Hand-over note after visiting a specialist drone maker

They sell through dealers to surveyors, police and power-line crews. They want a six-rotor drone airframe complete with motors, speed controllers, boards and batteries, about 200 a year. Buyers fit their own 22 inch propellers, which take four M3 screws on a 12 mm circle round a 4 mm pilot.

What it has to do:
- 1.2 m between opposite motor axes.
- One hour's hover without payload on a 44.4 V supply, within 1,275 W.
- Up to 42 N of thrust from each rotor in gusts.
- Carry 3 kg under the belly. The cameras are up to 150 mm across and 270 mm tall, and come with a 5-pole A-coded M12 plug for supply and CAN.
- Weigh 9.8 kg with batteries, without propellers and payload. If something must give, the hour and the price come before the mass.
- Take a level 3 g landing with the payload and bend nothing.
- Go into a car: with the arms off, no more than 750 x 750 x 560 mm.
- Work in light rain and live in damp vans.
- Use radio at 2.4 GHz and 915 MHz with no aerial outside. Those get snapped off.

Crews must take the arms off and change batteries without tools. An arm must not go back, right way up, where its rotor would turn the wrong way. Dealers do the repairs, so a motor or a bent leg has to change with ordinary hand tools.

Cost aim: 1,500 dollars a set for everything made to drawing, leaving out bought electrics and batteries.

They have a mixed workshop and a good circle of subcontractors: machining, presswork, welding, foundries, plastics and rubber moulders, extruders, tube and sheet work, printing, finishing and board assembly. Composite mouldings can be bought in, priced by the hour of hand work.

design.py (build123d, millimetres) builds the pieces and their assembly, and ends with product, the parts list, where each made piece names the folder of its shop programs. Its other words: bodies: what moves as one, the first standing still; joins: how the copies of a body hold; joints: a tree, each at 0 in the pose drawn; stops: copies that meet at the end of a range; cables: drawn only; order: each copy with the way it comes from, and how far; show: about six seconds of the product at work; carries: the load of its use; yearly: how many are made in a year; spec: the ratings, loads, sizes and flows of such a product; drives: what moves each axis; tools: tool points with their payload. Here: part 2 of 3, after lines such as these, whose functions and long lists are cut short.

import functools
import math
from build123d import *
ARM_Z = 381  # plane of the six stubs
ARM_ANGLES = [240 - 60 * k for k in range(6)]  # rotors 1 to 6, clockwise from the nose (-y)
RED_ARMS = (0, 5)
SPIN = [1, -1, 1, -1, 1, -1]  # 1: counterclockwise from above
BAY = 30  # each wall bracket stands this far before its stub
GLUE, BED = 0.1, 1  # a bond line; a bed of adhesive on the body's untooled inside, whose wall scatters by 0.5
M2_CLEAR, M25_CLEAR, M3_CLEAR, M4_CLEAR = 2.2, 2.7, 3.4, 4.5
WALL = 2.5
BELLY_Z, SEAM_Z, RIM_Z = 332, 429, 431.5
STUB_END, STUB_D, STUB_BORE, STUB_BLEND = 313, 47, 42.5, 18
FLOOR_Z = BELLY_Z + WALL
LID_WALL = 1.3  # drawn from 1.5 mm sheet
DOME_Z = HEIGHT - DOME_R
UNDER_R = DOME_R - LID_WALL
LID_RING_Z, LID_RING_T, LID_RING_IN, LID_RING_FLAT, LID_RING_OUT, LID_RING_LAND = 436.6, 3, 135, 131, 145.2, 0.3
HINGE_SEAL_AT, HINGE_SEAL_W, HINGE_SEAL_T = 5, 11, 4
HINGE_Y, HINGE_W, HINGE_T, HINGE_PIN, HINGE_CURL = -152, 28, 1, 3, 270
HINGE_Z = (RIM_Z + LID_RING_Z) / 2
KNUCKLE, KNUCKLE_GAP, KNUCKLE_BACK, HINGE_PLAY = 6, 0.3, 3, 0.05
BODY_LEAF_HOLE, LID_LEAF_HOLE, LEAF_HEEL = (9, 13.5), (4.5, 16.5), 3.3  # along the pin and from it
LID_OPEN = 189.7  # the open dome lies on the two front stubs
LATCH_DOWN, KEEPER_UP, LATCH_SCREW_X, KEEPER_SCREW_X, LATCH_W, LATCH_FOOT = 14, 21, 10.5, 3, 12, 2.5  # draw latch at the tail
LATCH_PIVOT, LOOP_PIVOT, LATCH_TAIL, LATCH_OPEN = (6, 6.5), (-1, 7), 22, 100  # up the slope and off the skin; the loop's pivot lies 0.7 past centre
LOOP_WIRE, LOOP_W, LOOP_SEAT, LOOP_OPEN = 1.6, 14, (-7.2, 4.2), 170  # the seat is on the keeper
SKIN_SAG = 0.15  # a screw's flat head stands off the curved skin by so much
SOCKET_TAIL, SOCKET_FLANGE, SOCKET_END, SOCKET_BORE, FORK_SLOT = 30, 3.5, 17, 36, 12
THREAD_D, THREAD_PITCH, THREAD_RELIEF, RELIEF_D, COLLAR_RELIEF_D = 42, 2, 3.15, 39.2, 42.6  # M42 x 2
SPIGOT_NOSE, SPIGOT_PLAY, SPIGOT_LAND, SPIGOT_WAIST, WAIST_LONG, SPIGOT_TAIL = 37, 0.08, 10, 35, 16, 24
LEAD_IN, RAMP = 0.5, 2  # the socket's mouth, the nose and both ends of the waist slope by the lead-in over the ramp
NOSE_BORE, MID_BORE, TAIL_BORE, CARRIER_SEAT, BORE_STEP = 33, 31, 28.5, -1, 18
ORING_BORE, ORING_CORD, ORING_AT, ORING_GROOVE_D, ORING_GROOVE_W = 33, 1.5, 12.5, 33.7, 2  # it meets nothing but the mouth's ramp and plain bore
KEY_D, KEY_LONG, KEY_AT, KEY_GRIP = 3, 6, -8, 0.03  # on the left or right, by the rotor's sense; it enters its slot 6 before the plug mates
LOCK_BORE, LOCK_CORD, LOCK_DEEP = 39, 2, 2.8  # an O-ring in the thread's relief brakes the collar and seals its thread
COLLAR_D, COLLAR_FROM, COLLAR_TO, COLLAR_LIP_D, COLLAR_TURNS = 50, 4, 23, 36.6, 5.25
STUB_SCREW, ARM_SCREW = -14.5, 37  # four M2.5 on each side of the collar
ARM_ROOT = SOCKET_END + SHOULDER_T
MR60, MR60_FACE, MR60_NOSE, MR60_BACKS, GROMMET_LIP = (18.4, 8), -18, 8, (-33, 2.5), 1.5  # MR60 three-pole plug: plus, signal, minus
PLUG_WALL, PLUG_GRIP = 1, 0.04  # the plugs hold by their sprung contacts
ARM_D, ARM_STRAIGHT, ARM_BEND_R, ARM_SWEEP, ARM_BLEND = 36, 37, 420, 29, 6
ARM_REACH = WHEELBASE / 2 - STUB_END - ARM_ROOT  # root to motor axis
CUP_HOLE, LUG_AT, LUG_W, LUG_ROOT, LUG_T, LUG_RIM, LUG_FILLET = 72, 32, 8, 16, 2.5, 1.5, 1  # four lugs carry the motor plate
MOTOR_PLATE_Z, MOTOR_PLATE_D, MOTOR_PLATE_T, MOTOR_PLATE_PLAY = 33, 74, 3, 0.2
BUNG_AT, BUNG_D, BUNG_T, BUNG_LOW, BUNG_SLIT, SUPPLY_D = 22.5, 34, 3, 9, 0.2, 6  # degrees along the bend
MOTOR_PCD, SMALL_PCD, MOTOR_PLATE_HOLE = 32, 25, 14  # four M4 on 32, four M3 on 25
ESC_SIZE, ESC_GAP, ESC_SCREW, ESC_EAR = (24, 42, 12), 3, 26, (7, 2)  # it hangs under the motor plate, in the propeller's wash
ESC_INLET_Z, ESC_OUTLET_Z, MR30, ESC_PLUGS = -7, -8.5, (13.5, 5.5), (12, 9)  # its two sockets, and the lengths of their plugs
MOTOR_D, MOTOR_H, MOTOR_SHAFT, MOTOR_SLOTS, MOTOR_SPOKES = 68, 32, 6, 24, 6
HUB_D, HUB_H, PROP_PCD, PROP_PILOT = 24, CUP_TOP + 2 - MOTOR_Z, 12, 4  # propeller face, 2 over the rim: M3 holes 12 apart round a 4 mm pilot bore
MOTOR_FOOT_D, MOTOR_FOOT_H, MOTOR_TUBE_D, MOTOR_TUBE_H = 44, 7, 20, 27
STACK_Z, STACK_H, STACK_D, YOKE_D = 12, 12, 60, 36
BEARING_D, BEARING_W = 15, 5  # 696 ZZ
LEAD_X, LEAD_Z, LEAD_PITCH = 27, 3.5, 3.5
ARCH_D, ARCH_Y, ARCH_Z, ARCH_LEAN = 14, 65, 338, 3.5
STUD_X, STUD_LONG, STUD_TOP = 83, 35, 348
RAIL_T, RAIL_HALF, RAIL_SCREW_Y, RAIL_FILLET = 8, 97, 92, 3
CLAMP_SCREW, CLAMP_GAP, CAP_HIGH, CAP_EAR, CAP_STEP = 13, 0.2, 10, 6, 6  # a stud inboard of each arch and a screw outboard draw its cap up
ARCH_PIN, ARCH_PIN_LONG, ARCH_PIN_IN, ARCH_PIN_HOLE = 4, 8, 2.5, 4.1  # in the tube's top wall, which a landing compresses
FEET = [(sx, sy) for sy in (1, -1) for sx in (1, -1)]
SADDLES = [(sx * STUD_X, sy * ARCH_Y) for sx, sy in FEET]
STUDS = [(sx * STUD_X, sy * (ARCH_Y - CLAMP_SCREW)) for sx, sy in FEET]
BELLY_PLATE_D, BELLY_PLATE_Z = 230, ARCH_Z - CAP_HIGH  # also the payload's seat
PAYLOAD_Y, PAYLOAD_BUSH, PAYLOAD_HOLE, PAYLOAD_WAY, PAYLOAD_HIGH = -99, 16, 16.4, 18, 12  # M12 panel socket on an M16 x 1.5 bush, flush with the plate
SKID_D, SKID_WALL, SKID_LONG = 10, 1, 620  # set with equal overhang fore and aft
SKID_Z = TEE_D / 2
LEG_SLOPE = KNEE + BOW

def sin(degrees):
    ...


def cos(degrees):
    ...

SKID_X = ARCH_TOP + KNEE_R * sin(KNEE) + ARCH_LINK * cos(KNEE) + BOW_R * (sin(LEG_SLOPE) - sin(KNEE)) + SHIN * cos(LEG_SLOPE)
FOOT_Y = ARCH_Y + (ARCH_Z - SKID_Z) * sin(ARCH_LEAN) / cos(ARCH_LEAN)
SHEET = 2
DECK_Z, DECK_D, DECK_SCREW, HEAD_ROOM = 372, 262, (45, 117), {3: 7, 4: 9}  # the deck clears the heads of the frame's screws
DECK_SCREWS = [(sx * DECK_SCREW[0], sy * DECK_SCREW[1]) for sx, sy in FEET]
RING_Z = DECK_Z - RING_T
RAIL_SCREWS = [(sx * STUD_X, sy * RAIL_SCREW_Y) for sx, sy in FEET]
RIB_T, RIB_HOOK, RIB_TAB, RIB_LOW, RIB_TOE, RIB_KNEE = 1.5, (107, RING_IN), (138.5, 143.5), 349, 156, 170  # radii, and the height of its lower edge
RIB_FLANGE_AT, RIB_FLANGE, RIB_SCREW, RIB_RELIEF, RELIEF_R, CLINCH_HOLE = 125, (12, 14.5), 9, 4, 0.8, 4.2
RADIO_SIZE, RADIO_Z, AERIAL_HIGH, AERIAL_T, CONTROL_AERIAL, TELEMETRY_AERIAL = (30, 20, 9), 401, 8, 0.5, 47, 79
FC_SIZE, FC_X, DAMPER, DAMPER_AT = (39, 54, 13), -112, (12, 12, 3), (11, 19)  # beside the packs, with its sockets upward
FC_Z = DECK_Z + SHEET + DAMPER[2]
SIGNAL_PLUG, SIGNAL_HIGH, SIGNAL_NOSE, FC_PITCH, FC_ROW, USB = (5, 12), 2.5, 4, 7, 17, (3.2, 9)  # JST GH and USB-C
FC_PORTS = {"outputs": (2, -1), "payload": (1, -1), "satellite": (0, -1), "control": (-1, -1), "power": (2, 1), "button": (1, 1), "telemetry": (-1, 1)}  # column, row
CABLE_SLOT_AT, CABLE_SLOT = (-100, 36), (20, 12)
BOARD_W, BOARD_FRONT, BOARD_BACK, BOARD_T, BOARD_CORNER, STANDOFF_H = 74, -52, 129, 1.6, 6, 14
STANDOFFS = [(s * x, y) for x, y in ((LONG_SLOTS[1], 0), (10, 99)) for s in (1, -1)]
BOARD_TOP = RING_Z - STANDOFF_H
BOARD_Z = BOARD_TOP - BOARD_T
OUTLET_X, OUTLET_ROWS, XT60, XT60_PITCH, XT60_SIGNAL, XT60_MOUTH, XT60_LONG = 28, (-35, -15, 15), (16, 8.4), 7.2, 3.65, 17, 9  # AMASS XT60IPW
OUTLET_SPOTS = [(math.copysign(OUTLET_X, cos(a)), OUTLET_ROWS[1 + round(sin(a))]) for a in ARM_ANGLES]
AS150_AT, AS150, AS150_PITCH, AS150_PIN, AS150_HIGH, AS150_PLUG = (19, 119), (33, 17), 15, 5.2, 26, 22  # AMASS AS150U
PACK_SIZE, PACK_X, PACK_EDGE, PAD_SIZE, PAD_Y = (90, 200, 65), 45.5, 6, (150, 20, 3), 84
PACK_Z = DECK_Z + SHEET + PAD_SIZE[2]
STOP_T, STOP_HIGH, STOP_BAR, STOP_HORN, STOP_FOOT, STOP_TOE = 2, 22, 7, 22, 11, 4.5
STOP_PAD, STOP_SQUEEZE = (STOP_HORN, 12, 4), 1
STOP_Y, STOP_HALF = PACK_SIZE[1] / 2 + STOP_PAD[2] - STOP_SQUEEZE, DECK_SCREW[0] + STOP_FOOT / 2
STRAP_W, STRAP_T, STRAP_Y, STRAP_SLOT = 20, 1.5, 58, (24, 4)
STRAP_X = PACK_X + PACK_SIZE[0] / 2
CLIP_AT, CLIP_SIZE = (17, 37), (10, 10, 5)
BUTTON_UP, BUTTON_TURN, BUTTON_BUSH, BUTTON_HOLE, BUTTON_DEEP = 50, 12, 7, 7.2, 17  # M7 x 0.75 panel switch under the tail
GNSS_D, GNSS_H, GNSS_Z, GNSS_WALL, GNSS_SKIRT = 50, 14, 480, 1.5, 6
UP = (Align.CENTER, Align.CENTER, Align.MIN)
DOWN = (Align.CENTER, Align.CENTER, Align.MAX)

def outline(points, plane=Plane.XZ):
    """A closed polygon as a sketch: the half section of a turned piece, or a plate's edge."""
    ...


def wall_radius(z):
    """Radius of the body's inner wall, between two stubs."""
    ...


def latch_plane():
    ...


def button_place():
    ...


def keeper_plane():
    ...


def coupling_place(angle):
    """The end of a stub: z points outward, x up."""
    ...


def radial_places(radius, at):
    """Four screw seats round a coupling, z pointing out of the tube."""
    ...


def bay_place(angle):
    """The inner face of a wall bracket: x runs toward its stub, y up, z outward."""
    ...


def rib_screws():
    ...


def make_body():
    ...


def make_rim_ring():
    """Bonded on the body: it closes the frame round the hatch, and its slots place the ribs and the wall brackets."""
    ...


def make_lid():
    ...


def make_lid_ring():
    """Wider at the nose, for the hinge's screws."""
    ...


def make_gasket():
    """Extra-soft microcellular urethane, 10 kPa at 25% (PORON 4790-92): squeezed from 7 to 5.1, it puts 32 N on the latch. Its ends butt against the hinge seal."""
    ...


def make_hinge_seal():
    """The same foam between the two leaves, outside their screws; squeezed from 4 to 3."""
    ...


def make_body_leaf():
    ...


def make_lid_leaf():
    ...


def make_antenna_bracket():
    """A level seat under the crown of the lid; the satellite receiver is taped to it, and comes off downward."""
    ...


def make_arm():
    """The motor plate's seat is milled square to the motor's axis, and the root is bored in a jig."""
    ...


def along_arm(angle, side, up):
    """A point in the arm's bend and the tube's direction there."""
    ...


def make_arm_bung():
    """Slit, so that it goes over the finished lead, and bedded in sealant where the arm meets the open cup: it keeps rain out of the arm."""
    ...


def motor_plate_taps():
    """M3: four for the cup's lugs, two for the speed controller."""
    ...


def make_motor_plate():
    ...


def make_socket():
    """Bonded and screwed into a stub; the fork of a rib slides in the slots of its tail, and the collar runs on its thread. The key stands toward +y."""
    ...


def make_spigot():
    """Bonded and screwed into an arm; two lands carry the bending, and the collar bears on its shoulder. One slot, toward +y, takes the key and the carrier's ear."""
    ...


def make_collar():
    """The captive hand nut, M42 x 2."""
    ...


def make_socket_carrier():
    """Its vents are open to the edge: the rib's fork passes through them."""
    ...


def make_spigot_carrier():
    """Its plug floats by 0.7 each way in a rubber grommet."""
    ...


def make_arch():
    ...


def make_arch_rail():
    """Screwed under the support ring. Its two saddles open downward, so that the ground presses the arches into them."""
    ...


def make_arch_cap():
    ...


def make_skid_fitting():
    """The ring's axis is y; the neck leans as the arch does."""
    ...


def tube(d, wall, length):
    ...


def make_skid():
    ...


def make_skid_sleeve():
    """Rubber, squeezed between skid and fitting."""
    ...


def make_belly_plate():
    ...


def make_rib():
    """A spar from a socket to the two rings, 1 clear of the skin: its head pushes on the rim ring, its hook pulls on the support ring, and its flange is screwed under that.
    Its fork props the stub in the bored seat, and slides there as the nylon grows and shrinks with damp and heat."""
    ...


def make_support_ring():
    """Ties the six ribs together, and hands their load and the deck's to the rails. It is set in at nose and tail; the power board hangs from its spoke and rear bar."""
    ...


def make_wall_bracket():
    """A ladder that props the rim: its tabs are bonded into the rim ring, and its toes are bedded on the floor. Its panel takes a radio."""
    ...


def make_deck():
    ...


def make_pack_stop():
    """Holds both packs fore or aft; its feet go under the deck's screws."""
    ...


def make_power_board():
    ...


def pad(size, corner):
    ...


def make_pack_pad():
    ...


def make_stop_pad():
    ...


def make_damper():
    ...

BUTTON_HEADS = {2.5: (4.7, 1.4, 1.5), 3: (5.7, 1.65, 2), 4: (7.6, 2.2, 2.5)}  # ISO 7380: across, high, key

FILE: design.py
NUTS = {2: (4, 1.6), 4: (7, 3.2), BUTTON_BUSH: (10, 1.8), PAYLOAD_BUSH: (19, 2.8)}  # across flats, high


def button_screw(d, length):
    across, high, key = BUTTON_HEADS[d]
    with BuildPart() as part:
        with BuildSketch(Plane.XZ):
            with BuildLine():
                rim, crown = (across / 2, 0.15 * high), (0.2 * across, high)
                Polyline(crown, (0, high), (0, -length), (0.38 * d, -length), (d / 2, 0.12 * d - length), (d / 2, 0), (across / 2, 0), rim)
                RadiusArc(crown, rim, 0.55 * across)
            make_face()
        revolve(axis=Axis.Z)
        with BuildSketch(Plane.XY.offset(high)):
            RegularPolygon(key / 2, 6, major_radius=False)
        extrude(amount=-0.6 * high, mode=Mode.SUBTRACT)
    return part.part


def make_stud():
    """Threaded rod, M4."""
    with BuildPart() as part:
        revolve(outline([(0, -STUD_LONG), (1.55, -STUD_LONG), (2, 0.45 - STUD_LONG), (2, 0), (0, 0)]), Axis.Z)
    return part.part


def make_clinch_nut():
    """M3."""
    with BuildPart() as part:
        Cylinder(6.3 / 2, 1.5, align=UP)
        Cylinder(CLINCH_HOLE / 2, 0.9, align=DOWN)
        Hole(3 / 2)
    return part.part


def pan_screw(length):
    """ISO 7045, M2."""
    with BuildPart() as part:
        revolve(outline([(0, -length), (0.75, -length), (1, 0.25 - length), (1, 0), (2, 0), (2, 0.7), (1.2, 1.6), (0, 1.6)]), Axis.Z)
        with Locations((0, 0, 1.6)), PolarLocations(0, 2, angular_range=180):
            Box(2, 0.5, 0.8, align=DOWN, mode=Mode.SUBTRACT)
    return part.part


def nut(d, locking=False):
    flats, high = NUTS[d]
    with BuildPart() as part:
        with BuildSketch():
            RegularPolygon(flats / 2, 6, major_radius=False)
        extrude(amount=high)
        if locking:
            with Locations((0, 0, high)):
                Cone(3.3, 2.8, 1.8, align=UP)
        Hole(d / 2)
    return part.part


def dowel(d, length):
    with BuildPart() as part:
        Cylinder(d / 2, length, align=UP)
        chamfer(part.edges().filter_by(GeomType.CIRCLE), 0.1 * d)
    return part.part


def o_ring(bore, cord):
    with BuildPart() as part:
        Torus((bore + cord) / 2, cord / 2)
    return part.part


def washer(bore, d, thick):
    with BuildPart() as part:
        Cylinder(d / 2, thick, align=UP)
        Hole(bore / 2)
    return part.part


def make_hinge_pin():
    """Headless; the ridges at its upper end bite in one knuckle of the body's leaf."""
    with BuildPart() as part:
        add(dowel(HINGE_PIN, HINGE_W))
        with Locations((0, 0, HINGE_W - LEAD_IN)):
            Cylinder(HINGE_PIN / 2 + HINGE_PLAY + KEY_GRIP, KNUCKLE - 2 * LEAD_IN, align=DOWN)
    return part.part


def make_skid_plug():
    shank, head = SKID_D / 2 - SKID_WALL + 0.3, SKID_D / 2
    with BuildPart() as part:
        revolve(outline([(0, -10), (shank - 1, -10), (shank, -8), (shank, 0), (head, 0), (head, 2), (0, 2)]), Axis.Z)
        fillet(part.edges().group_by(Axis.Z)[-1], 1.5)
    return part.part


def grommet(size, corner):
    """Lines an opening of that size in a sheet whose underside is at z = 0."""
    with BuildPart() as part:
        with BuildSketch(Plane.XY.offset(-1)):
            RectangleRounded(*(v + 2 * GROMMET_LIP for v in size), corner + GROMMET_LIP)
            RectangleRounded(*(v - 2 * GROMMET_LIP for v in size), corner - GROMMET_LIP, mode=Mode.SUBTRACT)
        extrude(amount=SHEET + 2)
        with BuildSketch():
            Circle(2 * max(size))
            RectangleRounded(*size, corner, mode=Mode.SUBTRACT)
        extrude(amount=SHEET, mode=Mode.SUBTRACT)
    return part.part


def make_cable_clip():
    long, wide, high = CLIP_SIZE
    with BuildPart() as part:
        Box(long, wide, 1, align=UP)
        Box(high, wide / 2, high, align=UP)
        with Locations((0, 0, high / 2)):
            Cylinder(1.3, wide, rotation=(90, 0, 0), mode=Mode.SUBTRACT)
    return part.part


def make_standoff():
    with BuildPart() as part:
        with BuildSketch():
            RegularPolygon(5.5 / 2, 6, major_radius=False)
        extrude(amount=STANDOFF_H)
        Hole(3 / 2)
    return part.part


def make_motor_stator():
    """Foot, bearing tube and laminated stack."""
    tube_r, seat = MOTOR_TUBE_D / 2, BEARING_D / 2
    section = [(seat, 0), (MOTOR_FOOT_D / 2, 0), (MOTOR_FOOT_D / 2, MOTOR_FOOT_H), (tube_r, MOTOR_FOOT_H), (tube_r, STACK_Z), (YOKE_D / 2, STACK_Z), (YOKE_D / 2, STACK_Z + STACK_H),
               (tube_r, STACK_Z + STACK_H), (tube_r, MOTOR_TUBE_H), (seat, MOTOR_TUBE_H), (seat, MOTOR_TUBE_H - BEARING_W),
               (seat - 1, MOTOR_TUBE_H - BEARING_W), (seat - 1, 2 + BEARING_W), (seat, 2 + BEARING_W)]
    with BuildPart() as part:
        revolve(outline(section), Axis.Z)
        with Locations((LEAD_X, 0, 0)):  # outlet of the three leads
            Box(8, 14, MOTOR_FOOT_H - 1, align=(Align.MAX, Align.CENTER, Align.MIN))
        with PolarLocations(MOTOR_PCD / 2, 4, 45):
            Cylinder(4 / 2, MOTOR_FOOT_H, align=UP, mode=Mode.SUBTRACT)
    return part.part


def make_motor_winding():
    """The wound teeth."""
    with BuildPart() as part:
        with BuildSketch(Plane.XY.offset(STACK_Z - 2)):
            Circle(YOKE_D / 2 + 1)
            with PolarLocations(YOKE_D / 2, MOTOR_SLOTS):
                Trapezoid(6.4, (STACK_D - YOKE_D) / 2, 84, rotation=90, align=(Align.CENTER, Align.MAX))
            Circle(YOKE_D / 2, mode=Mode.SUBTRACT)
        extrude(amount=STACK_H + 4)
    return part.part


def make_motor_bearing():
    return tube(BEARING_D, (BEARING_D - MOTOR_SHAFT) / 2, BEARING_W)


def make_motor_rotor():
    """Magnet bell with its spokes, shaft and propeller hub."""
    r, shaft, bore = MOTOR_D / 2, MOTOR_SHAFT / 2 - 0.02, STACK_D / 2 + 0.7
    under = MOTOR_H - 3.5
    section = [(0, 0.5), (shaft + 1, 0.5), (shaft + 1, 1.95), (shaft, 1.95), (shaft, MOTOR_TUBE_H + 0.05), (shaft + 1, MOTOR_TUBE_H + 0.05), (shaft + 1, under),
               (bore, under), (bore, STACK_Z - 3), (r, STACK_Z - 3), (r, MOTOR_H - 2), (r - 2, MOTOR_H), (HUB_D / 2, MOTOR_H),
               (HUB_D / 2, HUB_H - LEAD_IN), (HUB_D / 2 - LEAD_IN, HUB_H), (PROP_PILOT / 2, HUB_H), (PROP_PILOT / 2, HUB_H - 5), (0, HUB_H - 5)]
    with BuildPart() as part:
        revolve(outline(section), Axis.Z)
        with BuildSketch(Plane.XY.offset(under)):
            Circle(bore - 1)
            Circle(HUB_D / 2 + 3, mode=Mode.SUBTRACT)
            with PolarLocations(0, MOTOR_SPOKES):
                Rectangle(r, 4, align=(Align.MIN, Align.CENTER), mode=Mode.SUBTRACT)
        extrude(amount=MOTOR_H - under, mode=Mode.SUBTRACT)
        with Locations((0, 0, HUB_H)), PolarLocations(PROP_PCD / 2, 4):
            Hole(3 / 2, 7)
    return part.part


def plug_nose(size, long, grip):
    """What goes into a socket, from z = 0 downward; one corner is cut off as its key."""
    wide, high = (v - 2 * PLUG_WALL + grip for v in size)
    with BuildPart() as part:
        with BuildSketch() as sketch:
            Rectangle(wide, high)
            chamfer([v for v in sketch.vertices() if v.X > 0 and v.Y > 0], min(size) / 5)
        extrude(amount=-long)
    return part.part


def plug(size, long, nose, grip=PLUG_GRIP):
    """Its shoulder lies on z = 0."""
    with BuildPart() as part:
        add(plug_nose(size, nose, grip))
        chamfer(part.edges().group_by(Axis.Z)[0], LEAD_IN)
        add(pad((*size, long), 2))
    return part.part


def make_coupling_socket():
    """MR60, the body's half, with the live contacts sunk in its nose."""
    return plug(MR60[::-1], MR60_FACE - MR60_BACKS[0], MR60_NOSE, -0.2)


def make_coupling_plug():
    """MR60, the arm's half, with its mouth on z = 0: it mates as the spigot goes home."""
    with BuildPart() as part:
        with BuildSketch():
            RectangleRounded(*MR60[::-1], 2)
        extrude(amount=MR60_FACE + LEAD_IN - MR60_BACKS[1])
        add(plug_nose(MR60[::-1], MR60_NOSE, 0), mode=Mode.SUBTRACT)
        chamfer(part.faces().sort_by(Axis.Z)[-1].inner_wires()[0].edges(), LEAD_IN / 2)
    return part.part


def controller_ports():
    """The speed controller's inlet, toward the arm, and its outlet to the motor; z points out of each."""
    return [Plane((s * ESC_SIZE[0] / 2, 0, z), x_dir=(0, 1, 0), z_dir=(s, 0, 0)).location for s, z in ((-1, ESC_INLET_Z), (1, ESC_OUTLET_Z))]


def make_speed_controller():
    """Potted in a finned case; its two feet bear on z = 0, and bridge the motor's screws."""
    wide, long, thick = ESC_SIZE
    with BuildPart() as part:
        with BuildSketch(Plane.XY.offset(-ESC_GAP)):
            RectangleRounded(wide, long, 2)
        extrude(amount=-thick)
        with Locations((0, 0, -ESC_GAP - thick)), GridLocations(0, 4, 1, 9):  # cooling fins
            Box(wide, 2, 3, align=UP, mode=Mode.SUBTRACT)
        with BuildSketch(Plane.XY.offset(-ESC_GAP)):
            SlotCenterToCenter(2 * ESC_SCREW, ESC_EAR[0], rotation=90)
        extrude(amount=-ESC_EAR[1])
        with GridLocations(0, 2 * ESC_SCREW, 1, 2):
            Cylinder(ESC_EAR[0] / 2, ESC_GAP, align=DOWN)
            Hole(M3_CLEAR / 2)
        for place, size in zip(controller_ports(), (MR60, MR30)):
            with Locations(place):
                add(plug_nose(size, MR60_NOSE, 0), mode=Mode.SUBTRACT)
    return part.part


def case(size, corner):
    """A boxed unit that stands on z = 0."""
    with BuildPart() as part:
        Box(*size, align=UP)
        fillet(part.edges().filter_by(Axis.Z), corner)
        chamfer(part.edges().group_by(Axis.Z)[-1], 1)
    return part.part


def make_gnss():
    with BuildPart() as part:
        Cylinder(GNSS_D / 2, GNSS_H, align=UP)
        fillet(part.edges().group_by(Axis.Z)[-1], 4)
    return part.part


def make_flight_controller():
    with BuildPart() as part:
        add(case(FC_SIZE, 3))
        with Locations(*[(column * FC_PITCH, row * FC_ROW, FC_SIZE[2]) for column, row in FC_PORTS.values()]):
            add(plug_nose(SIGNAL_PLUG, SIGNAL_NOSE, 0), mode=Mode.SUBTRACT)
        with BuildSketch(Plane.XY.offset(FC_SIZE[2])):
            SlotOverall(*USB[::-1], rotation=90)
        extrude(amount=-7, mode=Mode.SUBTRACT)
    return part.part


def aerial(long):
    """A dipole on film, stuck to the body's wall, clear of the packs; the nylon lets the waves through."""
    rows = [(wall_radius(z) - GLUE, z) for z in (ARM_Z - AERIAL_HIGH / 2, ARM_Z, ARM_Z + AERIAL_HIGH / 2)]
    back, span = [(r - AERIAL_T, z) for r, z in rows], math.degrees(long / rows[1][0])
    with BuildPart() as part:
        with BuildSketch(Plane.XZ.rotated((0, 0, -span / 2))):
            with BuildLine():
                ThreePointArc(*rows)
                ThreePointArc(*back)
                Line(rows[0], back[0])
                Line(rows[-1], back[-1])
            make_face()
        revolve(axis=Axis.Z, revolution_arc=span)
    return part.part


OUTLET_MOUTH = Plane((XT60_MOUTH, 0, XT60[1] / 2), x_dir=(0, 1, 0), z_dir=(1, 0, 0)).location


def make_outlet():
    """XT60IPW on the board; x points outward from its two power pins."""
    with BuildPart() as part:
        with Locations((-2, 0, 0)):
            Box(XT60_MOUTH + 2, *XT60, align=(Align.MIN, Align.CENTER, Align.MIN))
        with Locations(OUTLET_MOUTH):
            add(plug_nose(XT60, MR60_NOSE, 0), mode=Mode.SUBTRACT)
    return part.part


def make_pack_socket():
    """AS150U, upright on the board."""
    with BuildPart() as part:
        add(pad((*AS150, AS150_HIGH), 2))
        with Locations((0, 0, AS150_HIGH)):
            add(plug_nose(AS150, AS150_HIGH / 2, 0), mode=Mode.SUBTRACT)
    return part.part


def make_payload_socket():
    """Its shoulder, at z = 0, lies on the body's floor."""
    long = FLOOR_Z - BELLY_PLATE_Z + SHEET
    with BuildPart() as part:
        with BuildSketch():
            RegularPolygon(NUTS[PAYLOAD_BUSH][0] / 2, 6, major_radius=False)
        extrude(amount=4)
        revolve(outline([(0, -long), (4.1, -long), (4.1, -1), (6, -1), (6, -long), (PAYLOAD_BUSH / 2, -long), (PAYLOAD_BUSH / 2, 0), (6.5, 0), (6.5, PAYLOAD_HIGH), (0, PAYLOAD_HIGH)]), Axis.Z)
    return part.part


def make_pack():
    with BuildPart() as part:
        Box(*PACK_SIZE, align=UP)
        fillet(part.edges(), PACK_EDGE)
    return part.part


def make_strap():
    """Round both packs and under the deck."""
    high = PACK_Z + PACK_SIZE[2] - DECK_Z
    with BuildPart() as part:
        with BuildSketch(Plane.XZ) as sketch:
            Rectangle(2 * STRAP_X, high, align=(Align.CENTER, Align.MIN))
            fillet(sketch.vertices().group_by(Axis.Y)[-1], PACK_EDGE)
            inside = sketch.face()
            offset(amount=STRAP_T)
            add(inside, mode=Mode.SUBTRACT)
        extrude(amount=STRAP_W / 2, both=True)
    return part.part


def make_button():
    """Its shoulder, at z = 0, lies inside the body's wall."""
    bush = BUTTON_BUSH / 2
    with BuildPart() as part:
        revolve(outline([(0, -12), (4.75, -12), (4.75, 0), (bush, 0), (bush, 6), (2, 6), (2, 10), (0, 10)]), Axis.Z)
        with Locations((0, 0, -12)):  # solder tags
            Box(6, 0.6, BUTTON_DEEP - 12, align=DOWN)
    return part.part


def make_latch_base():
    """Foot, two cheeks and the lever's pivot."""
    y, z = LATCH_PIVOT
    with BuildPart() as part:
        with BuildSketch():
            with Locations((0, -2)):
                RectangleRounded(LATCH_W, 24, 1)
            SlotCenterToCenter(2 * LATCH_SCREW_X, 6)
            with GridLocations(2 * LATCH_SCREW_X, 0, 2, 1):
                Circle(M2_CLEAR / 2, mode=Mode.SUBTRACT)
        extrude(amount=LATCH_FOOT)
        with Locations((0, y, 0)), GridLocations(LATCH_W - 1.9, 0, 2, 1):
            Box(1.9, 6, z + 2.5, align=UP)
        with Locations((0, y, z)):
            Cylinder(1, LATCH_W, rotation=(0, 90, 0))
    return part.part


def loop_seat(slack=0):
    """Where the loop's bar lies in the keeper, or so far up the slope from there; in the latch's plane."""
    point = latch_plane().to_local_coords(keeper_plane().from_local_coords((0, LOOP_SEAT[0] + slack, LOOP_SEAT[1])))
    return Vector(point.Y, point.Z)


def make_latch_lever():
    """Laid down, it draws the loop 8 and rests on the foot, past centre; raised, its nose lands on the foot."""
    y, z = LATCH_PIVOT
    back = z + 2
    nose = y + (z - LATCH_FOOT + 2 * cos(LATCH_OPEN)) / sin(LATCH_OPEN)
    side = [(-LATCH_TAIL, back), (-LATCH_TAIL, back - 1.5), (-14, back - 2), (-13, LATCH_FOOT), (-10, LATCH_FOOT), (-8, z - 2), (y + 2, z - 2), (nose, z + 1), (nose, back)]
    with BuildPart() as part:
        extrude(outline(side, Plane.YZ), LATCH_W / 2 - 2, both=True)
        for point, d in ((LATCH_PIVOT, 2), (LOOP_PIVOT, LOOP_WIRE)):
            with Locations((0, *point)):
                Cylinder(d / 2 + 0.04, LATCH_W, rotation=(0, 90, 0), mode=Mode.SUBTRACT)
    return part.part


def make_latch_loop():
    """A ring of wire; its pivot is the x axis."""
    long = (loop_seat() - Vector(LOOP_PIVOT)).length
    with BuildSketch() as course:
        RectangleRounded(LOOP_W, long, 1.2, align=(Align.CENTER, Align.MIN))
    with BuildPart() as part:
        with BuildSketch(Plane.YZ):
            Circle(LOOP_WIRE / 2)
        sweep(path=course.wire())
    return part.part


def make_keeper():
    """Its lip hooks over the loop's bar."""
    y, z = LOOP_SEAT
    throat, lip = y - LOOP_WIRE / 2, z + LOOP_WIRE / 2 + 0.4
    side = [(throat - 2, 0), (4, 0), (4, 3), (throat, 3), (throat, lip), (y + 0.8, lip), (y + 0.8, lip + 1.2), (throat - 2, lip + 1.2)]
    with BuildPart() as part:
        extrude(outline(side, Plane.YZ), LATCH_W / 2 - 0.5, both=True)
        with GridLocations(2 * KEEPER_SCREW_X, 0, 2, 1):
            Cylinder(1, 3, align=UP, mode=Mode.SUBTRACT)
    return part.part


# ================================================================ places
FLIP = Rot(180, 0, 0)
COUPLINGS = [coupling_place(a) for a in ARM_ANGLES]
KEYED = [place * Rot(0, 0, 90 - 90 * spin) for place, spin in zip(COUPLINGS, SPIN)]  # an arm goes upright only into a stub of its own sense
ARMS = [Rot(0, 0, a) * Pos(STUB_END + ARM_ROOT, 0, ARM_Z) for a in ARM_ANGLES]
PLATES = [arm * Pos(ARM_REACH, 0, MOTOR_PLATE_Z) for arm in ARMS]
MOTORS = [plate * Pos(0, 0, MOTOR_PLATE_T) for plate in PLATES]
BAYS = [bay_place(a) for a in ARM_ANGLES]
OUTLETS = [Pos(x, y, BOARD_TOP) * Rot(0, 0, 180 * (x < 0)) for x, y in OUTLET_SPOTS]
PACK_SOCKETS = [Pos(s * AS150_AT[0], AS150_AT[1], BOARD_TOP) for s in (1, -1)]
PORTS = {name: Pos(FC_X + column * FC_PITCH, row * FC_ROW, FC_Z + FC_SIZE[2]) for name, (column, row) in FC_PORTS.items()}
STOPS = [Rot(0, 0, turn) * Plane((0, STOP_Y, DECK_Z + SHEET), x_dir=(-1, 0, 0), z_dir=(0, 1, 0)).location for turn in (0, 180)]
ARCHES = [Rot(0, 0, turn) * Pos(0, ARCH_Y, ARCH_Z) * Rot(ARCH_LEAN, 0, 0) for turn in (0, 180)]
LATCH, KEEPER, BUTTON = latch_plane().location, keeper_plane().location, button_place()
HINGE, PAYLOAD = Pos(0, HINGE_Y, RIM_Z), Pos(0, PAYLOAD_Y, FLOOR_Z)
BUNG = Plane(along_arm(BUNG_AT, 0, 0)[0], x_dir=(0, 1, 0), z_dir=along_arm(BUNG_AT, 0, 0)[1]).location
CLIP = Pos(0, 0, DOME_Z) * Rot(0, 0, CLIP_AT[0]) * Rot(CLIP_AT[1], 0, 0) * Pos(0, 0, UNDER_R - 2 * GLUE) * FLIP
CONTROL_BAYS, TELEMETRY_BAY = (270, 90), ARM_ANGLES[1] - BAY  # the control link has an aerial at each end, so that the packs never shade both


def across_arch(x, y, sy):
    """The plane of a rail or a cap, at the height of the arches' axis."""
    return Plane((x - sy * RAIL_T / 2, y, ARCH_Z), x_dir=(0, sy, 0), z_dir=(sy, 0, 0)).location


def loop_slope(lever):
    """Angle of the latch's loop while its bar slides along the keeper, with the lever raised so far."""
    pivot = Vector(LATCH_PIVOT) + (Vector(LOOP_PIVOT) - Vector(LATCH_PIVOT)).rotate(Axis.Z, -lever)
    slack = (loop_seat() - Vector(LOOP_PIVOT)).length - (loop_seat() - pivot).length
    reach = loop_seat(slack) - pivot
    return math.degrees(math.atan2(reach.Y, reach.X))

def leg_way(sx, sy):
    """Up along a leg from its foot."""
    return Vector(-sx * cos(LEG_SLOPE), -sy * sin(LEG_SLOPE) * sin(ARCH_LEAN), sin(LEG_SLOPE) * cos(ARCH_LEAN))


def foot_place(sx, sy):
    way = leg_way(sx, sy)
    up = Vector(way.X, 0, way.Z).normalized()
    return Plane((sx * SKID_X, sy * FOOT_Y, SKID_Z), x_dir=Vector(0, sy, 0).cross(up), z_dir=up).location


def at(place, *point):
    return [round(v, 3) for v in (place * Pos(*point)).position]


def way(place, *direction):
    return [round(v, 5) for v in (place * Pos(*direction)).position - place.position]


if __name__ == "__main__":
    arm, socket, spigot, collar, motor_plate, bung = make_arm(), make_socket(), make_spigot(), make_collar(), make_motor_plate(), make_arm_bung()
    socket_carrier, spigot_carrier, coupling_socket, coupling_plug = make_socket_carrier(), make_spigot_carrier(), make_coupling_socket(), make_coupling_plug()
    stator, winding, rotor, bearing, controller = make_motor_stator(), make_motor_winding(), make_motor_rotor(), make_motor_bearing(), make_speed_controller()
    arch, rail, cap, fitting, sleeve, skid, skid_plug = make_arch(), make_arch_rail(), make_arch_cap(), make_skid_fitting(), make_skid_sleeve(), make_skid(), make_skid_plug()
    rib, bracket, clinch_nut, standoff, outlet, pack_socket = make_rib(), make_wall_bracket(), make_clinch_nut(), make_standoff(), make_outlet(), make_pack_socket()
    pack, pack_pad, stop, stop_pad, strap, damper = make_pack(), make_pack_pad(), make_pack_stop(), make_stop_pad(), make_strap(), make_damper()
    controller_plug, phase_plug = plug(MR60, ESC_PLUGS[0], MR60_NOSE - LEAD_IN), plug(MR30, ESC_PLUGS[1], MR60_NOSE - LEAD_IN)
    outlet_plug, pack_plug = plug(XT60, XT60_LONG, MR60_NOSE - LEAD_IN), plug(AS150, AS150_PLUG, AS150_HIGH / 2 - LEAD_IN)
    signal_plug, radio, control_aerial = plug(SIGNAL_PLUG, SIGNAL_HIGH, SIGNAL_NOSE - LEAD_IN), case(RADIO_SIZE, 2), aerial(CONTROL_AERIAL)
    deck_grommet, plug_grommet = grommet(CABLE_SLOT, CABLE_SLOT[1] / 2 - 0.01), grommet([v + 2 * GROMMET_LIP for v in MR60[::-1]], 2 + GROMMET_LIP)
    seal, lock_ring, flat_m4 = o_ring(ORING_BORE, ORING_CORD), o_ring(LOCK_BORE, LOCK_CORD), washer(4.3, 9, 0.8)
    key, arch_pin, stud, nut_m2, nut_m4 = dowel(KEY_D, KEY_LONG), dowel(ARCH_PIN, ARCH_PIN_LONG), make_stud(), nut(2), nut(4, locking=True)
    m2x4, m2x6, m2x8, m25x5 = pan_screw(4), pan_screw(6), pan_screw(8), button_screw(2.5, 5)
    m3x6, m3x8, m4x8, m4x10, m4x16 = button_screw(3, 6), button_screw(3, 8), button_screw(4, 8), button_screw(4, 10), button_screw(4, 16)
    both = (1, -1)
    assembly = Compound(children=[
        make_body(),  # Body-1
        *[place * socket for place in KEYED],  # Socket
        *[place * radial_places(STUB_BORE / 2 - 2 * GLUE - KEY_LONG, KEY_AT)[1] * key for place in KEYED],  # Key
        *[place * Pos(0, 0, -SOCKET_TAIL) * socket_carrier for place in KEYED],  # Socket carrier
        *[place * Pos(0, 0, MR60_FACE) * FLIP * coupling_socket for place in KEYED],  # Coupling socket
        *[place * Pos(0, 0, SOCKET_FLANGE + THREAD_RELIEF - LOCK_CORD / 2) * lock_ring for place in COUPLINGS],  # Lock ring
        *[place * seat * m25x5 for place in COUPLINGS for seat in radial_places(STUB_D / 2, STUB_SCREW)],  # Stub screw
        *[place * arm for k, place in enumerate(ARMS) if k in RED_ARMS],  # Red arm
        *[place * arm for k, place in enumerate(ARMS) if k not in RED_ARMS],  # White arm
        *[place * spigot for place in KEYED],  # Spigot
        *[place * collar for place in COUPLINGS],  # Collar
        *[place * Pos(0, 0, ORING_AT) * seal for place in COUPLINGS],  # O-ring
        *[place * Pos(0, 0, CARRIER_SEAT - SHEET) * spigot_carrier for place in KEYED],  # Spigot carrier
        *[place * Pos(0, 0, CARRIER_SEAT - SHEET) * plug_grommet for place in KEYED],  # Plug grommet
        *[place * Pos(0, 0, MR60_FACE + LEAD_IN) * FLIP * coupling_plug for place in KEYED],  # Coupling plug
        *[place * seat * m25x5 for place in COUPLINGS for seat in radial_places(ARM_D / 2, ARM_SCREW)],  # Arm screw
        *[place * BUNG * bung for place in ARMS],  # Arm bung
        *[place * motor_plate for place in PLATES],  # Motor plate
        *[place * Pos(x, y, -LUG_T) * FLIP * m3x6 for place in PLATES for x, y in motor_plate_taps()[:4]],  # Plate screw
        *[place * stator for place in MOTORS],  # Motor stator
        *[place * winding for place in MOTORS],  # Motor winding
        *[place * Pos(0, 0, z) * bearing for place in MOTORS for z in (2 + BEARING_W / 2, MOTOR_TUBE_H - BEARING_W / 2)],  # Motor bearing
        *[place * rotor for place in MOTORS],  # Motor rotor
        *[place * Rot(0, 0, 45 + 90 * k) * Pos(MOTOR_PCD / 2, 0) * FLIP * m4x8 for place in PLATES for k in range(4)],  # Motor screw
        *[place * controller for place in PLATES],  # Speed controller
        *[place * Pos(x, y, -ESC_GAP - ESC_EAR[1]) * FLIP * m3x8 for place in PLATES for x, y in motor_plate_taps()[4:]],  # Controller screw
        *[place * controller_ports()[0] * controller_plug for place in PLATES],  # Controller plug
        *[place * controller_ports()[1] * phase_plug for place in PLATES],  # Phase plug
        *[across_arch(s * STUD_X, 0, 1) * rail for s in both],  # Arch rail
        *[Pos(x, y, ARCH_Z + ARCH_D / 2 - ARCH_PIN_IN) * arch_pin for x, y in SADDLES],  # Arch pin
        *[Pos(x, y, STUD_TOP) * stud for x, y in STUDS],  # Stud
        *[place * arch for place in ARCHES],  # Arch
        *[across_arch(sx * STUD_X, sy * ARCH_Y, sy) * cap for sx, sy in FEET],  # Arch cap
        *[Pos(sx * STUD_X, sy * (ARCH_Y + CLAMP_SCREW), ARCH_Z - CAP_EAR) * FLIP * m4x16 for sx, sy in FEET],  # Cap screw
        *[foot_place(*foot) * fitting for foot in FEET],  # Skid fitting
        *[Pos(sx * SKID_X, sy * FOOT_Y, SKID_Z) * Rot(90, 0, 0) * sleeve for sx, sy in FEET],  # Skid sleeve
        *[Pos(s * SKID_X, 0, SKID_Z) * Rot(90, 0, 0) * skid for s in both],  # Skid
        *[Pos(sx * SKID_X, sy * SKID_LONG / 2, SKID_Z) * Rot(-90 * sy, 0, 0) * skid_plug for sx, sy in FEET],  # Skid plug
        Pos(0, 0, BELLY_PLATE_Z - SHEET) * make_belly_plate(),  # Belly plate-1
        *[Pos(x, y, BELLY_PLATE_Z - SHEET) * FLIP * flat_m4 for x, y in STUDS],  # Stud washer
        *[Pos(x, y, BELLY_PLATE_Z - SHEET - 0.8) * FLIP * nut_m4 for x, y in STUDS],  # Stud nut
        PAYLOAD * make_payload_socket(),  # Payload socket-1
        PAYLOAD * Pos(0, 0, -WALL) * FLIP * nut(PAYLOAD_BUSH),  # Payload nut-1
        *[Rot(0, 0, a) * Pos(0, RIB_T / 2, RING_Z) * Rot(90, 0, 0) * rib for a in ARM_ANGLES],  # Rib
        *[place * Pos(0, 0, RING_Z - RIB_T) * FLIP * clinch_nut for place in rib_screws()],  # Rib nut
        *[place * bracket for place in BAYS],  # Wall bracket
        Pos(0, 0, SEAM_Z) * make_rim_ring(),  # Rim ring-1
        Pos(0, 0, RING_Z) * make_support_ring(),  # Support ring-1
        *[place * Pos(0, 0, DECK_Z) * m3x8 for place in rib_screws()],  # Rib screw
        *[Pos(x, y, DECK_Z) * m4x10 for x, y in RAIL_SCREWS],  # Rail screw
        *[Pos(x, y, BOARD_TOP) * standoff for x, y in STANDOFFS],  # Standoff
        *[Pos(x, y, DECK_Z) * m3x8 for x, y in STANDOFFS],  # Standoff screw
        Pos(0, 0, BOARD_Z) * make_power_board(),  # Power board-1
        *[Pos(x, y, BOARD_Z) * FLIP * m3x6 for x, y in STANDOFFS],  # Board screw
        *[place * outlet for place in OUTLETS],  # Outlet
        *[place * OUTLET_MOUTH * outlet_plug for place in OUTLETS],  # Outlet plug
        *[place * pack_socket for place in PACK_SOCKETS],  # Pack socket
        Pos(0, 0, DECK_Z) * make_deck(),  # Deck-1
        *[place * stop for place in STOPS],  # Pack stop
        *[place * Pos(s * (STOP_HALF - STOP_HORN / 2), STOP_HIGH - STOP_PAD[1] / 2) * FLIP * stop_pad for place in STOPS for s in both],  # Stop pad
        *[Pos(x, y, DECK_Z + SHEET + STOP_T) * m3x8 for x, y in DECK_SCREWS],  # Deck screw
        *[Pos(CABLE_SLOT_AT[0], s * CABLE_SLOT_AT[1], DECK_Z) * deck_grommet for s in both],  # Grommet
        *[Pos(FC_X + sx * DAMPER_AT[0], sy * DAMPER_AT[1], DECK_Z + SHEET) * damper for sx, sy in FEET],  # Damper
        Pos(FC_X, 0, FC_Z) * make_flight_controller(),  # Flight controller-1
        *[place * signal_plug for place in PORTS.values()],  # Signal plug
        BUTTON * Pos(0, 0, -WALL - 2 * SKIN_SAG) * make_button(),  # Arming button-1
        BUTTON * nut(BUTTON_BUSH),  # Button nut-1
        BAYS[0] * FLIP * radio,  # Radio receiver-1
        BAYS[1] * FLIP * radio,  # Telemetry radio-1
        *[Rot(0, 0, a) * control_aerial for a in CONTROL_BAYS],  # Control aerial
        Rot(0, 0, TELEMETRY_BAY) * aerial(TELEMETRY_AERIAL),  # Telemetry aerial-1
        *[Pos(0, s * PAD_Y, DECK_Z + SHEET) * pack_pad for s in both],  # Pack pad
        *[Pos(s * PACK_X, 0, PACK_Z) * pack for s in both],  # Pack
        *[Pos(0, s * STRAP_Y, DECK_Z) * strap for s in both],  # Strap
        *[place * Pos(0, 0, AS150_HIGH) * pack_plug for place in PACK_SOCKETS],  # Pack plug
        Pos(0, 0, RIM_Z) * make_gasket(),  # Gasket-1
        HINGE * make_body_leaf(),  # Body leaf-1
        HINGE * Pos(0, HINGE_SEAL_AT, HINGE_T + GLUE) * make_hinge_seal(),  # Hinge seal-1
        *[HINGE * Pos(s * BODY_LEAF_HOLE[0], BODY_LEAF_HOLE[1], HINGE_T) * m2x4 for s in both],  # Body leaf screw
        Pos(-HINGE_W / 2, HINGE_Y, HINGE_Z) * Rot(0, 90, 0) * make_hinge_pin(),  # Hinge pin-1
        LATCH * make_latch_base(),  # Latch base-1
        LATCH * make_latch_lever(),  # Latch lever-1
        LATCH * Pos(0, *LOOP_PIVOT) * Rot(loop_slope(0), 0, 0) * make_latch_loop(),  # Latch loop-1
        *[LATCH * Pos(s * LATCH_SCREW_X, 0, LATCH_FOOT) * m2x8 for s in both],  # Latch screw
        *[LATCH * Pos(s * LATCH_SCREW_X, 0, -WALL - 3 * SKIN_SAG) * FLIP * nut_m2 for s in both],  # Latch nut
        make_lid(),  # Lid-1
        Pos(0, 0, LID_RING_Z) * make_lid_ring(),  # Lid ring-1
        Pos(0, HINGE_Y, LID_RING_Z) * Rot(0, 180, 0) * make_lid_leaf(),  # Lid leaf-1
        *[Pos(s * LID_LEAF_HOLE[0], HINGE_Y + LID_LEAF_HOLE[1], LID_RING_Z - HINGE_T) * FLIP * m2x6 for s in both],  # Lid leaf screw
        *[Pos(s * LID_LEAF_HOLE[0], HINGE_Y + LID_LEAF_HOLE[1], LID_RING_Z + LID_RING_T) * nut_m2 for s in both],  # Lid leaf nut
        KEEPER * make_keeper(),  # Keeper-1
        *[KEEPER * Pos(s * KEEPER_SCREW_X, 0, -LID_WALL - SKIN_SAG) * FLIP * m2x4 for s in both],  # Keeper screw
        CLIP * make_cable_clip(),  # Cable clip-1
        Pos(0, 0, GNSS_Z + GNSS_H) * make_antenna_bracket(),  # Antenna bracket-1
        Pos(0, 0, GNSS_Z) * make_gnss(),  # Satellite receiver-1
    ])


# ================================================================ the product
SIX = range(1, 7)


def names(piece, count, first=1):
    return [f"{piece}-{n}" for n in range(first, first + count)]


def arm_name(n):
    red = n - 1 in RED_ARMS
    return f"{'Red' if red else 'White'} arm-{sum((k in RED_ARMS) == red for k in range(n))}"


def made(folder, material, finish, **more):
    return {"folder": folder, "material": material, "finish": finish, **more}


def bought(name, finish, grams, **more):
    return {"bought": name, "finish": finish, "grams": grams, **more}


def tapped(d, pitch, start, end, male=False):
    return {"male": male, "d": d, "pitch": pitch, "from": list(start), "to": list(end)}


def put(copies, direction, travel, **more):
    return {"put": copies if isinstance(copies, list) else [copies], "from": list(direction), "travel": travel, **more}


def group(name, *steps):
    return {"group": name, "steps": [{"put": [steps[0]]}, *steps[1:]]}


Z_UP, Z_DOWN = (0, 0, 1), (0, 0, -1)
ALUMINIUM, LAMINATE, CARBON, BLACK_STEEL, ANODISED = "aluminium 6061-T6", "phenolic laminate", "#1b1b1d plastic", "blackened steel", "black anodised"
MOTOR = "brushless outrunner motor 6012, 170 rpm/V, 44.4 V, 25 A, on two 696 ZZ ball bearings"
STRONG, SHEET_METAL, LATCH_UNIT = "aluminium 7075-T6", "aluminium 5052-H32", "over-centre draw latch with wire loop, stainless, 55 mm"

pieces = {
    "Body": made("body", "PA6", "white paint", inside=CARBON),
    "Rim ring": made("rim_ring", ALUMINIUM, "white paint"),
    "Lid": made("lid", "PC", "white paint"),
    "Lid ring": made("lid_ring", LAMINATE, "#9fb8a8 plastic"),
    "Gasket": made("gasket", "foam", "black foam"),
    "Body leaf": made("body_leaf", "case-hardening steel 16MnCr5", "brass"),
    "Lid leaf": made("lid_leaf", "case-hardening steel 16MnCr5", "brass"),
    "Hinge seal": made("hinge_seal", "foam", "black foam"),
    "Antenna bracket": made("antenna_bracket", "PA12", "grey plastic"),
    "Red arm": made("arm", "aluminium A356", "#d8121a paint"),
    "White arm": made("arm", "aluminium A356", "white paint"),
    "Arm bung": made("arm_bung", "rubber EPDM", "black rubber"),
    "Motor plate": made("motor_plate", ALUMINIUM, ANODISED),
    "Socket": made("socket", ALUMINIUM, ANODISED, threads=[tapped(THREAD_D, THREAD_PITCH, (0, 0, SOCKET_END), (0, 0, SOCKET_FLANGE + THREAD_RELIEF), male=True)]),
    "Spigot": made("spigot", ALUMINIUM, ANODISED),
    "Collar": made("collar", "PA6-GF30", "black plastic", threads=[tapped(THREAD_D, THREAD_PITCH, (0, 0, COLLAR_FROM + LOCK_DEEP), (0, 0, ARM_ROOT - THREAD_RELIEF))]),
    "Socket carrier": made("socket_carrier", LAMINATE, CARBON),
    "Spigot carrier": made("spigot_carrier", LAMINATE, CARBON),
    "Arch": made("arch", ALUMINIUM, ANODISED),  # bent in T4, then aged to T6
    "Arch rail": made("arch_rail", STRONG, ANODISED),
    "Arch cap": made("arch_cap", STRONG, ANODISED),
    "Skid": made("skid", STRONG, ANODISED),
    "Skid fitting": made("skid_fitting", ALUMINIUM, "aluminium"),
    "Skid sleeve": made("skid_sleeve", "rubber EPDM", "black rubber"),
    "Belly plate": made("belly_plate", LAMINATE, CARBON),
    "Rib": made("rib", SHEET_METAL, ANODISED),
    "Support ring": made("support_ring", SHEET_METAL, ANODISED),
    "Wall bracket": made("wall_bracket", SHEET_METAL, "aluminium"),
    "Deck": made("deck", LAMINATE, CARBON),
    "Pack stop": made("pack_stop", SHEET_METAL, "aluminium"),
    "Stop pad": made("stop_pad", "foam", "black foam"),
    "Damper": made("damper", "foam", "grey foam"),
    "Pack pad": made("pack_pad", "rubber EPDM", "black rubber"),
    "Power board": made("power_board", "FR4", "green"),
    "Motor stator": bought(MOTOR, ANODISED, 60, threads=[tapped(4, 0.7, *(at(Rot(0, 0, 45 + 90 * k), MOTOR_PCD / 2, 0, z) for z in (0, MOTOR_FOOT_H))) for k in range(4)]),
    "Motor winding": bought(MOTOR, "copper", 80),
    "Motor bearing": bought(MOTOR, "steel", 4),
    "Motor rotor": bought(MOTOR, ANODISED, 82),
    "Speed controller": bought("brushless speed controller 40 A, 12 cells, 44.4 V, potted, with a settable current limit", "#30343a paint", 40),
    "Flight controller": bought("flight controller with gyros, accelerometers, barometer and a separate output processor, 5 V 2 W", "#c9ccd1 plastic", 40),
    "Satellite receiver": bought("GNSS receiver with compass, 5 V 0.5 W", "black plastic", 32),
    "Telemetry radio": bought("telemetry radio 915 MHz, 5 V 0.5 W", "black plastic", 16),
    "Radio receiver": bought("radio control receiver 2.4 GHz, 5 V 0.3 W", "black plastic", 12),
    "Control aerial": bought("self-adhesive film aerial 2.4 GHz", "black plastic", 1),
    "Telemetry aerial": bought("self-adhesive film aerial 915 MHz", "black plastic", 1.5),
    "Arming button": bought("momentary push switch for a 7 mm panel hole, 5 V 0.5 A", "black plastic", 4, threads=[tapped(BUTTON_BUSH, 0.75, (0, 0, 6), (0, 0, 0), male=True)]),
    "Button nut": bought("panel nut M7 x 0.75", "steel", 0.7, threads=[tapped(BUTTON_BUSH, 0.75, (0, 0, 0), (0, 0, NUTS[BUTTON_BUSH][1]))]),
    "Pack": bought("semi-solid lithium battery pack 22.2 V 35 Ah, 5 C, with protection board and thermistor, set to cut the discharge only on a short circuit, later than an arm's fuse, and never on a low cell", "#2b3f66 plastic", 2450),  # 317 Wh/kg
    "Strap": bought("hook-and-loop battery strap 20 x 600", "black fabric", 12, material="fabric"),
    "Pack socket": bought("AS150U-M anti-spark connector, 70 A, 140 A peak", "black plastic", 15),
    "Pack plug": bought("AS150U-F anti-spark plug, 70 A, 140 A peak", "black plastic", 17),
    "Outlet": bought("XT60IPW board connector with signal pin, 30 A", "yellow plastic", 4),
    "Outlet plug": bought("XT60I plug with signal pin, 30 A", "yellow plastic", 4),
    "Coupling socket": bought("MR60-F three-pole connector, 30 A", "yellow plastic", 5),
    "Coupling plug": bought("MR60-M three-pole plug, 30 A", "yellow plastic", 5),
    "Controller plug": bought("MR60-F three-pole plug in a sealing boot, 30 A", "black plastic", 5),
    "Phase plug": bought("MR30-M three-pole plug in a sealing boot, 15 A, 30 A peak", "black plastic", 2),
    "Signal plug": bought("JST GH latching plug, 1 A", "white plastic", 0.2),
    "Payload socket": bought("M12 panel socket, A-coded, 5 poles, 60 V 4 A, sealed", "black plastic", 12, threads=[tapped(PAYLOAD_BUSH, 1.5, (0, 0, BELLY_PLATE_Z - SHEET - FLOOR_Z), (0, 0, 0), male=True)]),
    "Payload nut": bought("panel nut M16 x 1.5", "steel", 2.5, threads=[tapped(PAYLOAD_BUSH, 1.5, (0, 0, 0), (0, 0, NUTS[PAYLOAD_BUSH][1]))]),
    "Standoff": bought("hexagon spacer M3 x 14, tapped through, aluminium", "aluminium", 0.8, material="aluminium", threads=[tapped(3, 0.5, (0, 0, 0), (0, 0, STANDOFF_H))]),
    "Latch base": bought(LATCH_UNIT, "stainless steel", 8),
    "Latch lever": bought(LATCH_UNIT, "stainless steel", 6),
    "Latch loop": bought(LATCH_UNIT, "stainless steel", 1.4),
    "Keeper": bought("latch keeper, stainless, 14 mm", "stainless steel", 5, threads=[tapped(2, 0.4, (s * KEEPER_SCREW_X, 0, 0), (s * KEEPER_SCREW_X, 0, 3)) for s in (1, -1)]),
    "O-ring": {"bought": f"ORING {ORING_BORE}x{ORING_CORD}"},
    "Lock ring": {"bought": f"ORING {LOCK_BORE}x{LOCK_CORD}"},
    "Skid plug": bought("rubber end plug for a 10 x 1 tube", "black rubber", 0.8, material="rubber"),
    "Grommet": bought("oval rubber grommet for a 20 x 12 slot in 2 mm sheet", "black rubber", 0.6, material="rubber"),
    "Plug grommet": bought("rubber grommet for an MR60 plug in 2 mm sheet", "black rubber", 0.6, material="rubber"),
    "Cable clip": bought("self-adhesive nylon clip for a 2.6 mm cable", "black plastic", 0.2),
    "Key": {"bought": f"ISO2338 {KEY_D}x{KEY_LONG}"},
    "Arch pin": {"bought": f"ISO2338 {ARCH_PIN}x{ARCH_PIN_LONG}"},
    "Hinge pin": bought(f"brass hinge pin {HINGE_PIN} x {HINGE_W}, knurled at one end", "brass", 1.7, material="brass"),
    "Rib nut": {"bought": "CLINCH M3"},
    "Stud": {"bought": f"ROD M4x{STUD_LONG}", "finish": BLACK_STEEL},
    "Stud washer": {"bought": "ISO7089 M4", "finish": BLACK_STEEL},
    "Stud nut": {"bought": "ISO10511 M4", "finish": BLACK_STEEL},
    **{name: {"bought": "ISO7380 M2.5x5", "finish": BLACK_STEEL} for name in ("Stub screw", "Arm screw")},
    **{name: {"bought": "ISO7380 M3x6", "finish": BLACK_STEEL} for name in ("Plate screw", "Board screw")},
    **{name: {"bought": "ISO7380 M3x8", "finish": BLACK_STEEL} for name in ("Controller screw", "Rib screw", "Standoff screw", "Deck screw")},
    "Motor screw": {"bought": "ISO7380 M4x8", "finish": BLACK_STEEL},
    "Rail screw": {"bought": "ISO7380 M4x10", "finish": BLACK_STEEL},
    "Cap screw": {"bought": "ISO7380 M4x16", "finish": BLACK_STEEL},
    **{name: {"bought": "ISO4032 M2"} for name in ("Lid leaf nut", "Latch nut")},
    **{name: {"bought": "ISO7045 M2x4"} for name in ("Body leaf screw", "Keeper screw")},
    "Lid leaf screw": {"bought": "ISO7045 M2x6"},
    "Latch screw": {"bought": "ISO7045 M2x8"},
}

bodies = {"frame": ["Body-1"], "latch": ["Latch lever-1"], "loop": ["Latch loop-1"],
          "lid": ["Lid-1", "Lid ring-1", "Lid leaf-1", *names("Lid leaf screw", 2), *names("Lid leaf nut", 2), "Keeper-1", *names("Keeper screw", 2),
                  "Cable clip-1", "Antenna bracket-1", "Satellite receiver-1"]}
# "glue" is epoxy on metal and laminate, a polyamide-grade acrylic on PA6, sealant at bungs and grommets, and double-sided tape at seals, dampers, pads, clip, aerials and receivers
# The sockets' slots are kept free of adhesive, and the ribs' forks go in with silicone grease
# Studs, and screws without a lock nut, go in with a thread locker that is safe on plastics
joins = [["Rim ring-1", "Body-1", "glue"], ["Gasket-1", "Rim ring-1", "glue"], ["Hinge seal-1", "Body leaf-1", "glue"], ["Hinge pin-1", "Body leaf-1", "press"],
         ["Cable clip-1", "Lid-1", "glue"], ["Lid ring-1", "Lid-1", "glue"], ["Antenna bracket-1", "Lid-1", "glue"], ["Satellite receiver-1", "Antenna bracket-1", "glue"],
         ["Radio receiver-1", "Wall bracket-1", "glue"], ["Telemetry radio-1", "Wall bracket-2", "glue"], ["Telemetry aerial-1", "Body-1", "glue"],
         *([copy, "Flight controller-1", "press"] for copy in names("Signal plug", len(PORTS)))]
for n in range(1, 5):
    joins += [[f"Damper-{n}", "Deck-1", "glue"], [f"Damper-{n}", "Flight controller-1", "glue"], [f"Skid fitting-{n}", f"Arch-{(n + 1) // 2}", "glue"],
              [f"Skid sleeve-{n}", f"Skid fitting-{n}", "press"], [f"Skid-{2 - n % 2}", f"Skid sleeve-{n}", "press"], [f"Skid plug-{n}", f"Skid-{2 - n % 2}", "glue"],
              [f"Arch pin-{n}", f"Arch rail-{2 - n % 2}", "press"], [f"Arch-{(n + 1) // 2}", f"Arch cap-{n}", "clamp"], [f"Stop pad-{n}", f"Pack stop-{(n + 1) // 2}", "glue"]]
for n in (1, 2):
    joins += [[f"Pack socket-{n}", "Power board-1", "solder"], [f"Pack pad-{n}", "Deck-1", "glue"], [f"Pack plug-{n}", f"Pack socket-{n}", "press"],
              [f"Strap-{n}", "Pack-1", "tie"], [f"Strap-{n}", "Pack-2", "tie"], [f"Control aerial-{n}", "Body-1", "glue"]]

joints = [
    {"name": "latch", "type": "hinge", "on": "frame", "moves": "latch", "at": at(LATCH, 0, *LATCH_PIVOT), "axis": way(LATCH, -1, 0, 0),
     "range": [0, LATCH_OPEN], "after": {"loop": LOOP_OPEN}, "holds_by": ["Latch lever-1", "Latch base-1"]},
    {"name": "loop", "type": "hinge", "on": "latch", "moves": "loop", "at": at(LATCH, 0, *LOOP_PIVOT), "axis": way(LATCH, 1, 0, 0), "slack": True},
    {"name": "lid", "type": "hinge", "on": "frame", "moves": "lid", "at": [0, HINGE_Y, HINGE_Z], "axis": [1, 0, 0],
     "range": [0, LID_OPEN], "after": {"latch": LATCH_OPEN, "loop": LOOP_OPEN}, "holds_by": ["Latch loop-1", "Keeper-1"]},
]
drives = []
for n, coupling, motor in zip(SIX, COUPLINGS, MOTORS):
    outward = way(coupling, 0, 0, 1)
    bodies[f"arm {n}"] = [arm_name(n), *(f"{piece}-{n}" for piece in ("Spigot", "O-ring", "Spigot carrier", "Plug grommet", "Coupling plug", "Arm bung")),
                          *(f"{piece}-{n}" for piece in ("Motor plate", "Motor stator", "Motor winding", "Speed controller", "Controller plug", "Phase plug")),
                          *(copy for piece in ("Motor bearing", "Controller screw") for copy in names(piece, 2, 2 * n - 1)),
                          *(copy for piece in ("Arm screw", "Motor screw", "Plate screw") for copy in names(piece, 4, 4 * n - 3))]
    bodies[f"collar {n}"], bodies[f"rotor {n}"] = [f"Collar-{n}"], [f"Motor rotor-{n}"]
    joins += [[f"Socket-{n}", "Body-1", "glue"], [f"Key-{n}", f"Socket-{n}", "press"], [f"Socket carrier-{n}", f"Socket-{n}", "glue"], [f"Coupling socket-{n}", f"Socket carrier-{n}", "glue"],
              [f"Spigot-{n}", arm_name(n), "glue"], [f"Spigot carrier-{n}", f"Spigot-{n}", "glue"], [f"Coupling plug-{n}", f"Plug grommet-{n}", "glue"], [f"Arm bung-{n}", arm_name(n), "glue"],
              [f"Controller plug-{n}", f"Speed controller-{n}", "press"], [f"Phase plug-{n}", f"Speed controller-{n}", "press"],
              [f"Rib nut-{n}", f"Rib-{n}", "press"], [f"Rib-{n}", "Rim ring-1", "glue"], [f"Wall bracket-{n}", "Rim ring-1", "glue"],
              [f"Outlet-{n}", "Power board-1", "solder"], [f"Outlet plug-{n}", f"Outlet-{n}", "press"]]
    joints += [
        {"name": f"arm {n}", "type": "slide", "on": "frame", "moves": f"arm {n}", "at": at(coupling, 0, 0, 0), "axis": outward, "range": [0, SPIGOT_NOSE + 8], "comes_out": True,
         "after": {f"collar {n}": 360 * COLLAR_TURNS}, "holds_by": [f"Collar-{n}", f"Spigot-{n}"]},
        # The collar runs on the body's thread, but is captive on its arm and leaves with it
        {"name": f"collar {n}", "type": "screw", "on": "frame", "moves": f"collar {n}", "at": at(coupling, 0, 0, SOCKET_END), "axis": outward, "pitch": THREAD_PITCH,
         "range": [0, 360 * COLLAR_TURNS], "comes_out": True},
        {"name": f"rotor {n}", "type": "hinge", "on": f"arm {n}", "moves": f"rotor {n}", "at": at(motor, 0, 0, MOTOR_H / 2), "axis": [0, 0, SPIN[n - 1]]},
    ]
    drives.append({"joint": f"rotor {n}", "by": [f"Motor stator-{n}", f"Motor rotor-{n}"], "rated": 0.7, "peak": 1.1, "speed": 30000, "brake": False})


# ---------------------------------------------------------------- order of assembly
def through_hatch(copies, *moves):
    """Lowered into the body, then moved to its place; the moves lead back from there."""
    return {"put": copies if isinstance(copies, list) else [copies], "path": [*moves, [0, 0, 110]]}

order = [{"put": ["Body-1"]}, put(["Latch base-1", "Latch lever-1", "Latch loop-1"], way(LATCH, 0, 0, 1), 15), put(names("Latch screw", 2), way(LATCH, 0, 0, 1), 15),
         through_hatch(names("Latch nut", 2), way(LATCH, 0, 0, -7), [0, -35, 0]),
         through_hatch("Arming button-1", way(BUTTON, 0, 0, -14), [0, -35, 0]), put("Button nut-1", way(BUTTON, 0, 0, 1), 15),
         put("Payload socket-1", Z_UP, 120), put("Payload nut-1", Z_DOWN, 15),
         *(through_hatch(copy, way(Rot(0, 0, a), -55, 0, 0)) for copy, a in zip([*names("Control aerial", 2), "Telemetry aerial-1"], [*CONTROL_BAYS, TELEMETRY_BAY]))]
for n, coupling, keyed, bay in zip(SIX, COUPLINGS, KEYED, BAYS):
    inward = way(coupling, 0, 0, -1)
    order += [group(f"socket {n}", f"Socket-{n}", put(f"Key-{n}", way(keyed, 0, 1, 0), 10), put(f"Socket carrier-{n}", inward, 10), put(f"Coupling socket-{n}", inward, 30),
                    put(f"Lock ring-{n}", way(coupling, 0, 0, 1), 15)),
              put(f"@socket {n}", way(coupling, 0, 0, 1), 45)]
    order += [put(f"Stub screw-{4 * n - 3 + k}", way(coupling * seat, 0, 0, 1), 10) for k, seat in enumerate(radial_places(0, 0))]
    order += [group(f"rib {n}", f"Rib-{n}", put(f"Rib nut-{n}", Z_DOWN, 5)), through_hatch(f"@rib {n}", way(coupling, 0, 0, -165)), through_hatch(f"Wall bracket-{n}", way(bay, 0, 0, -12))]
order += [put("Rim ring-1", Z_UP, 10), put("Body leaf-1", Z_UP, 10), put("Hinge seal-1", Z_UP, 10), put(names("Body leaf screw", 2), Z_UP, 10)]
for n in (1, 2):
    order += [group(f"rail {n}", f"Arch rail-{n}", put([f"Arch pin-{n}", f"Arch pin-{n + 2}"], Z_DOWN, 15), put([f"Stud-{n}", f"Stud-{n + 2}"], Z_DOWN, 15)), put(f"@rail {n}", Z_UP, 125)]
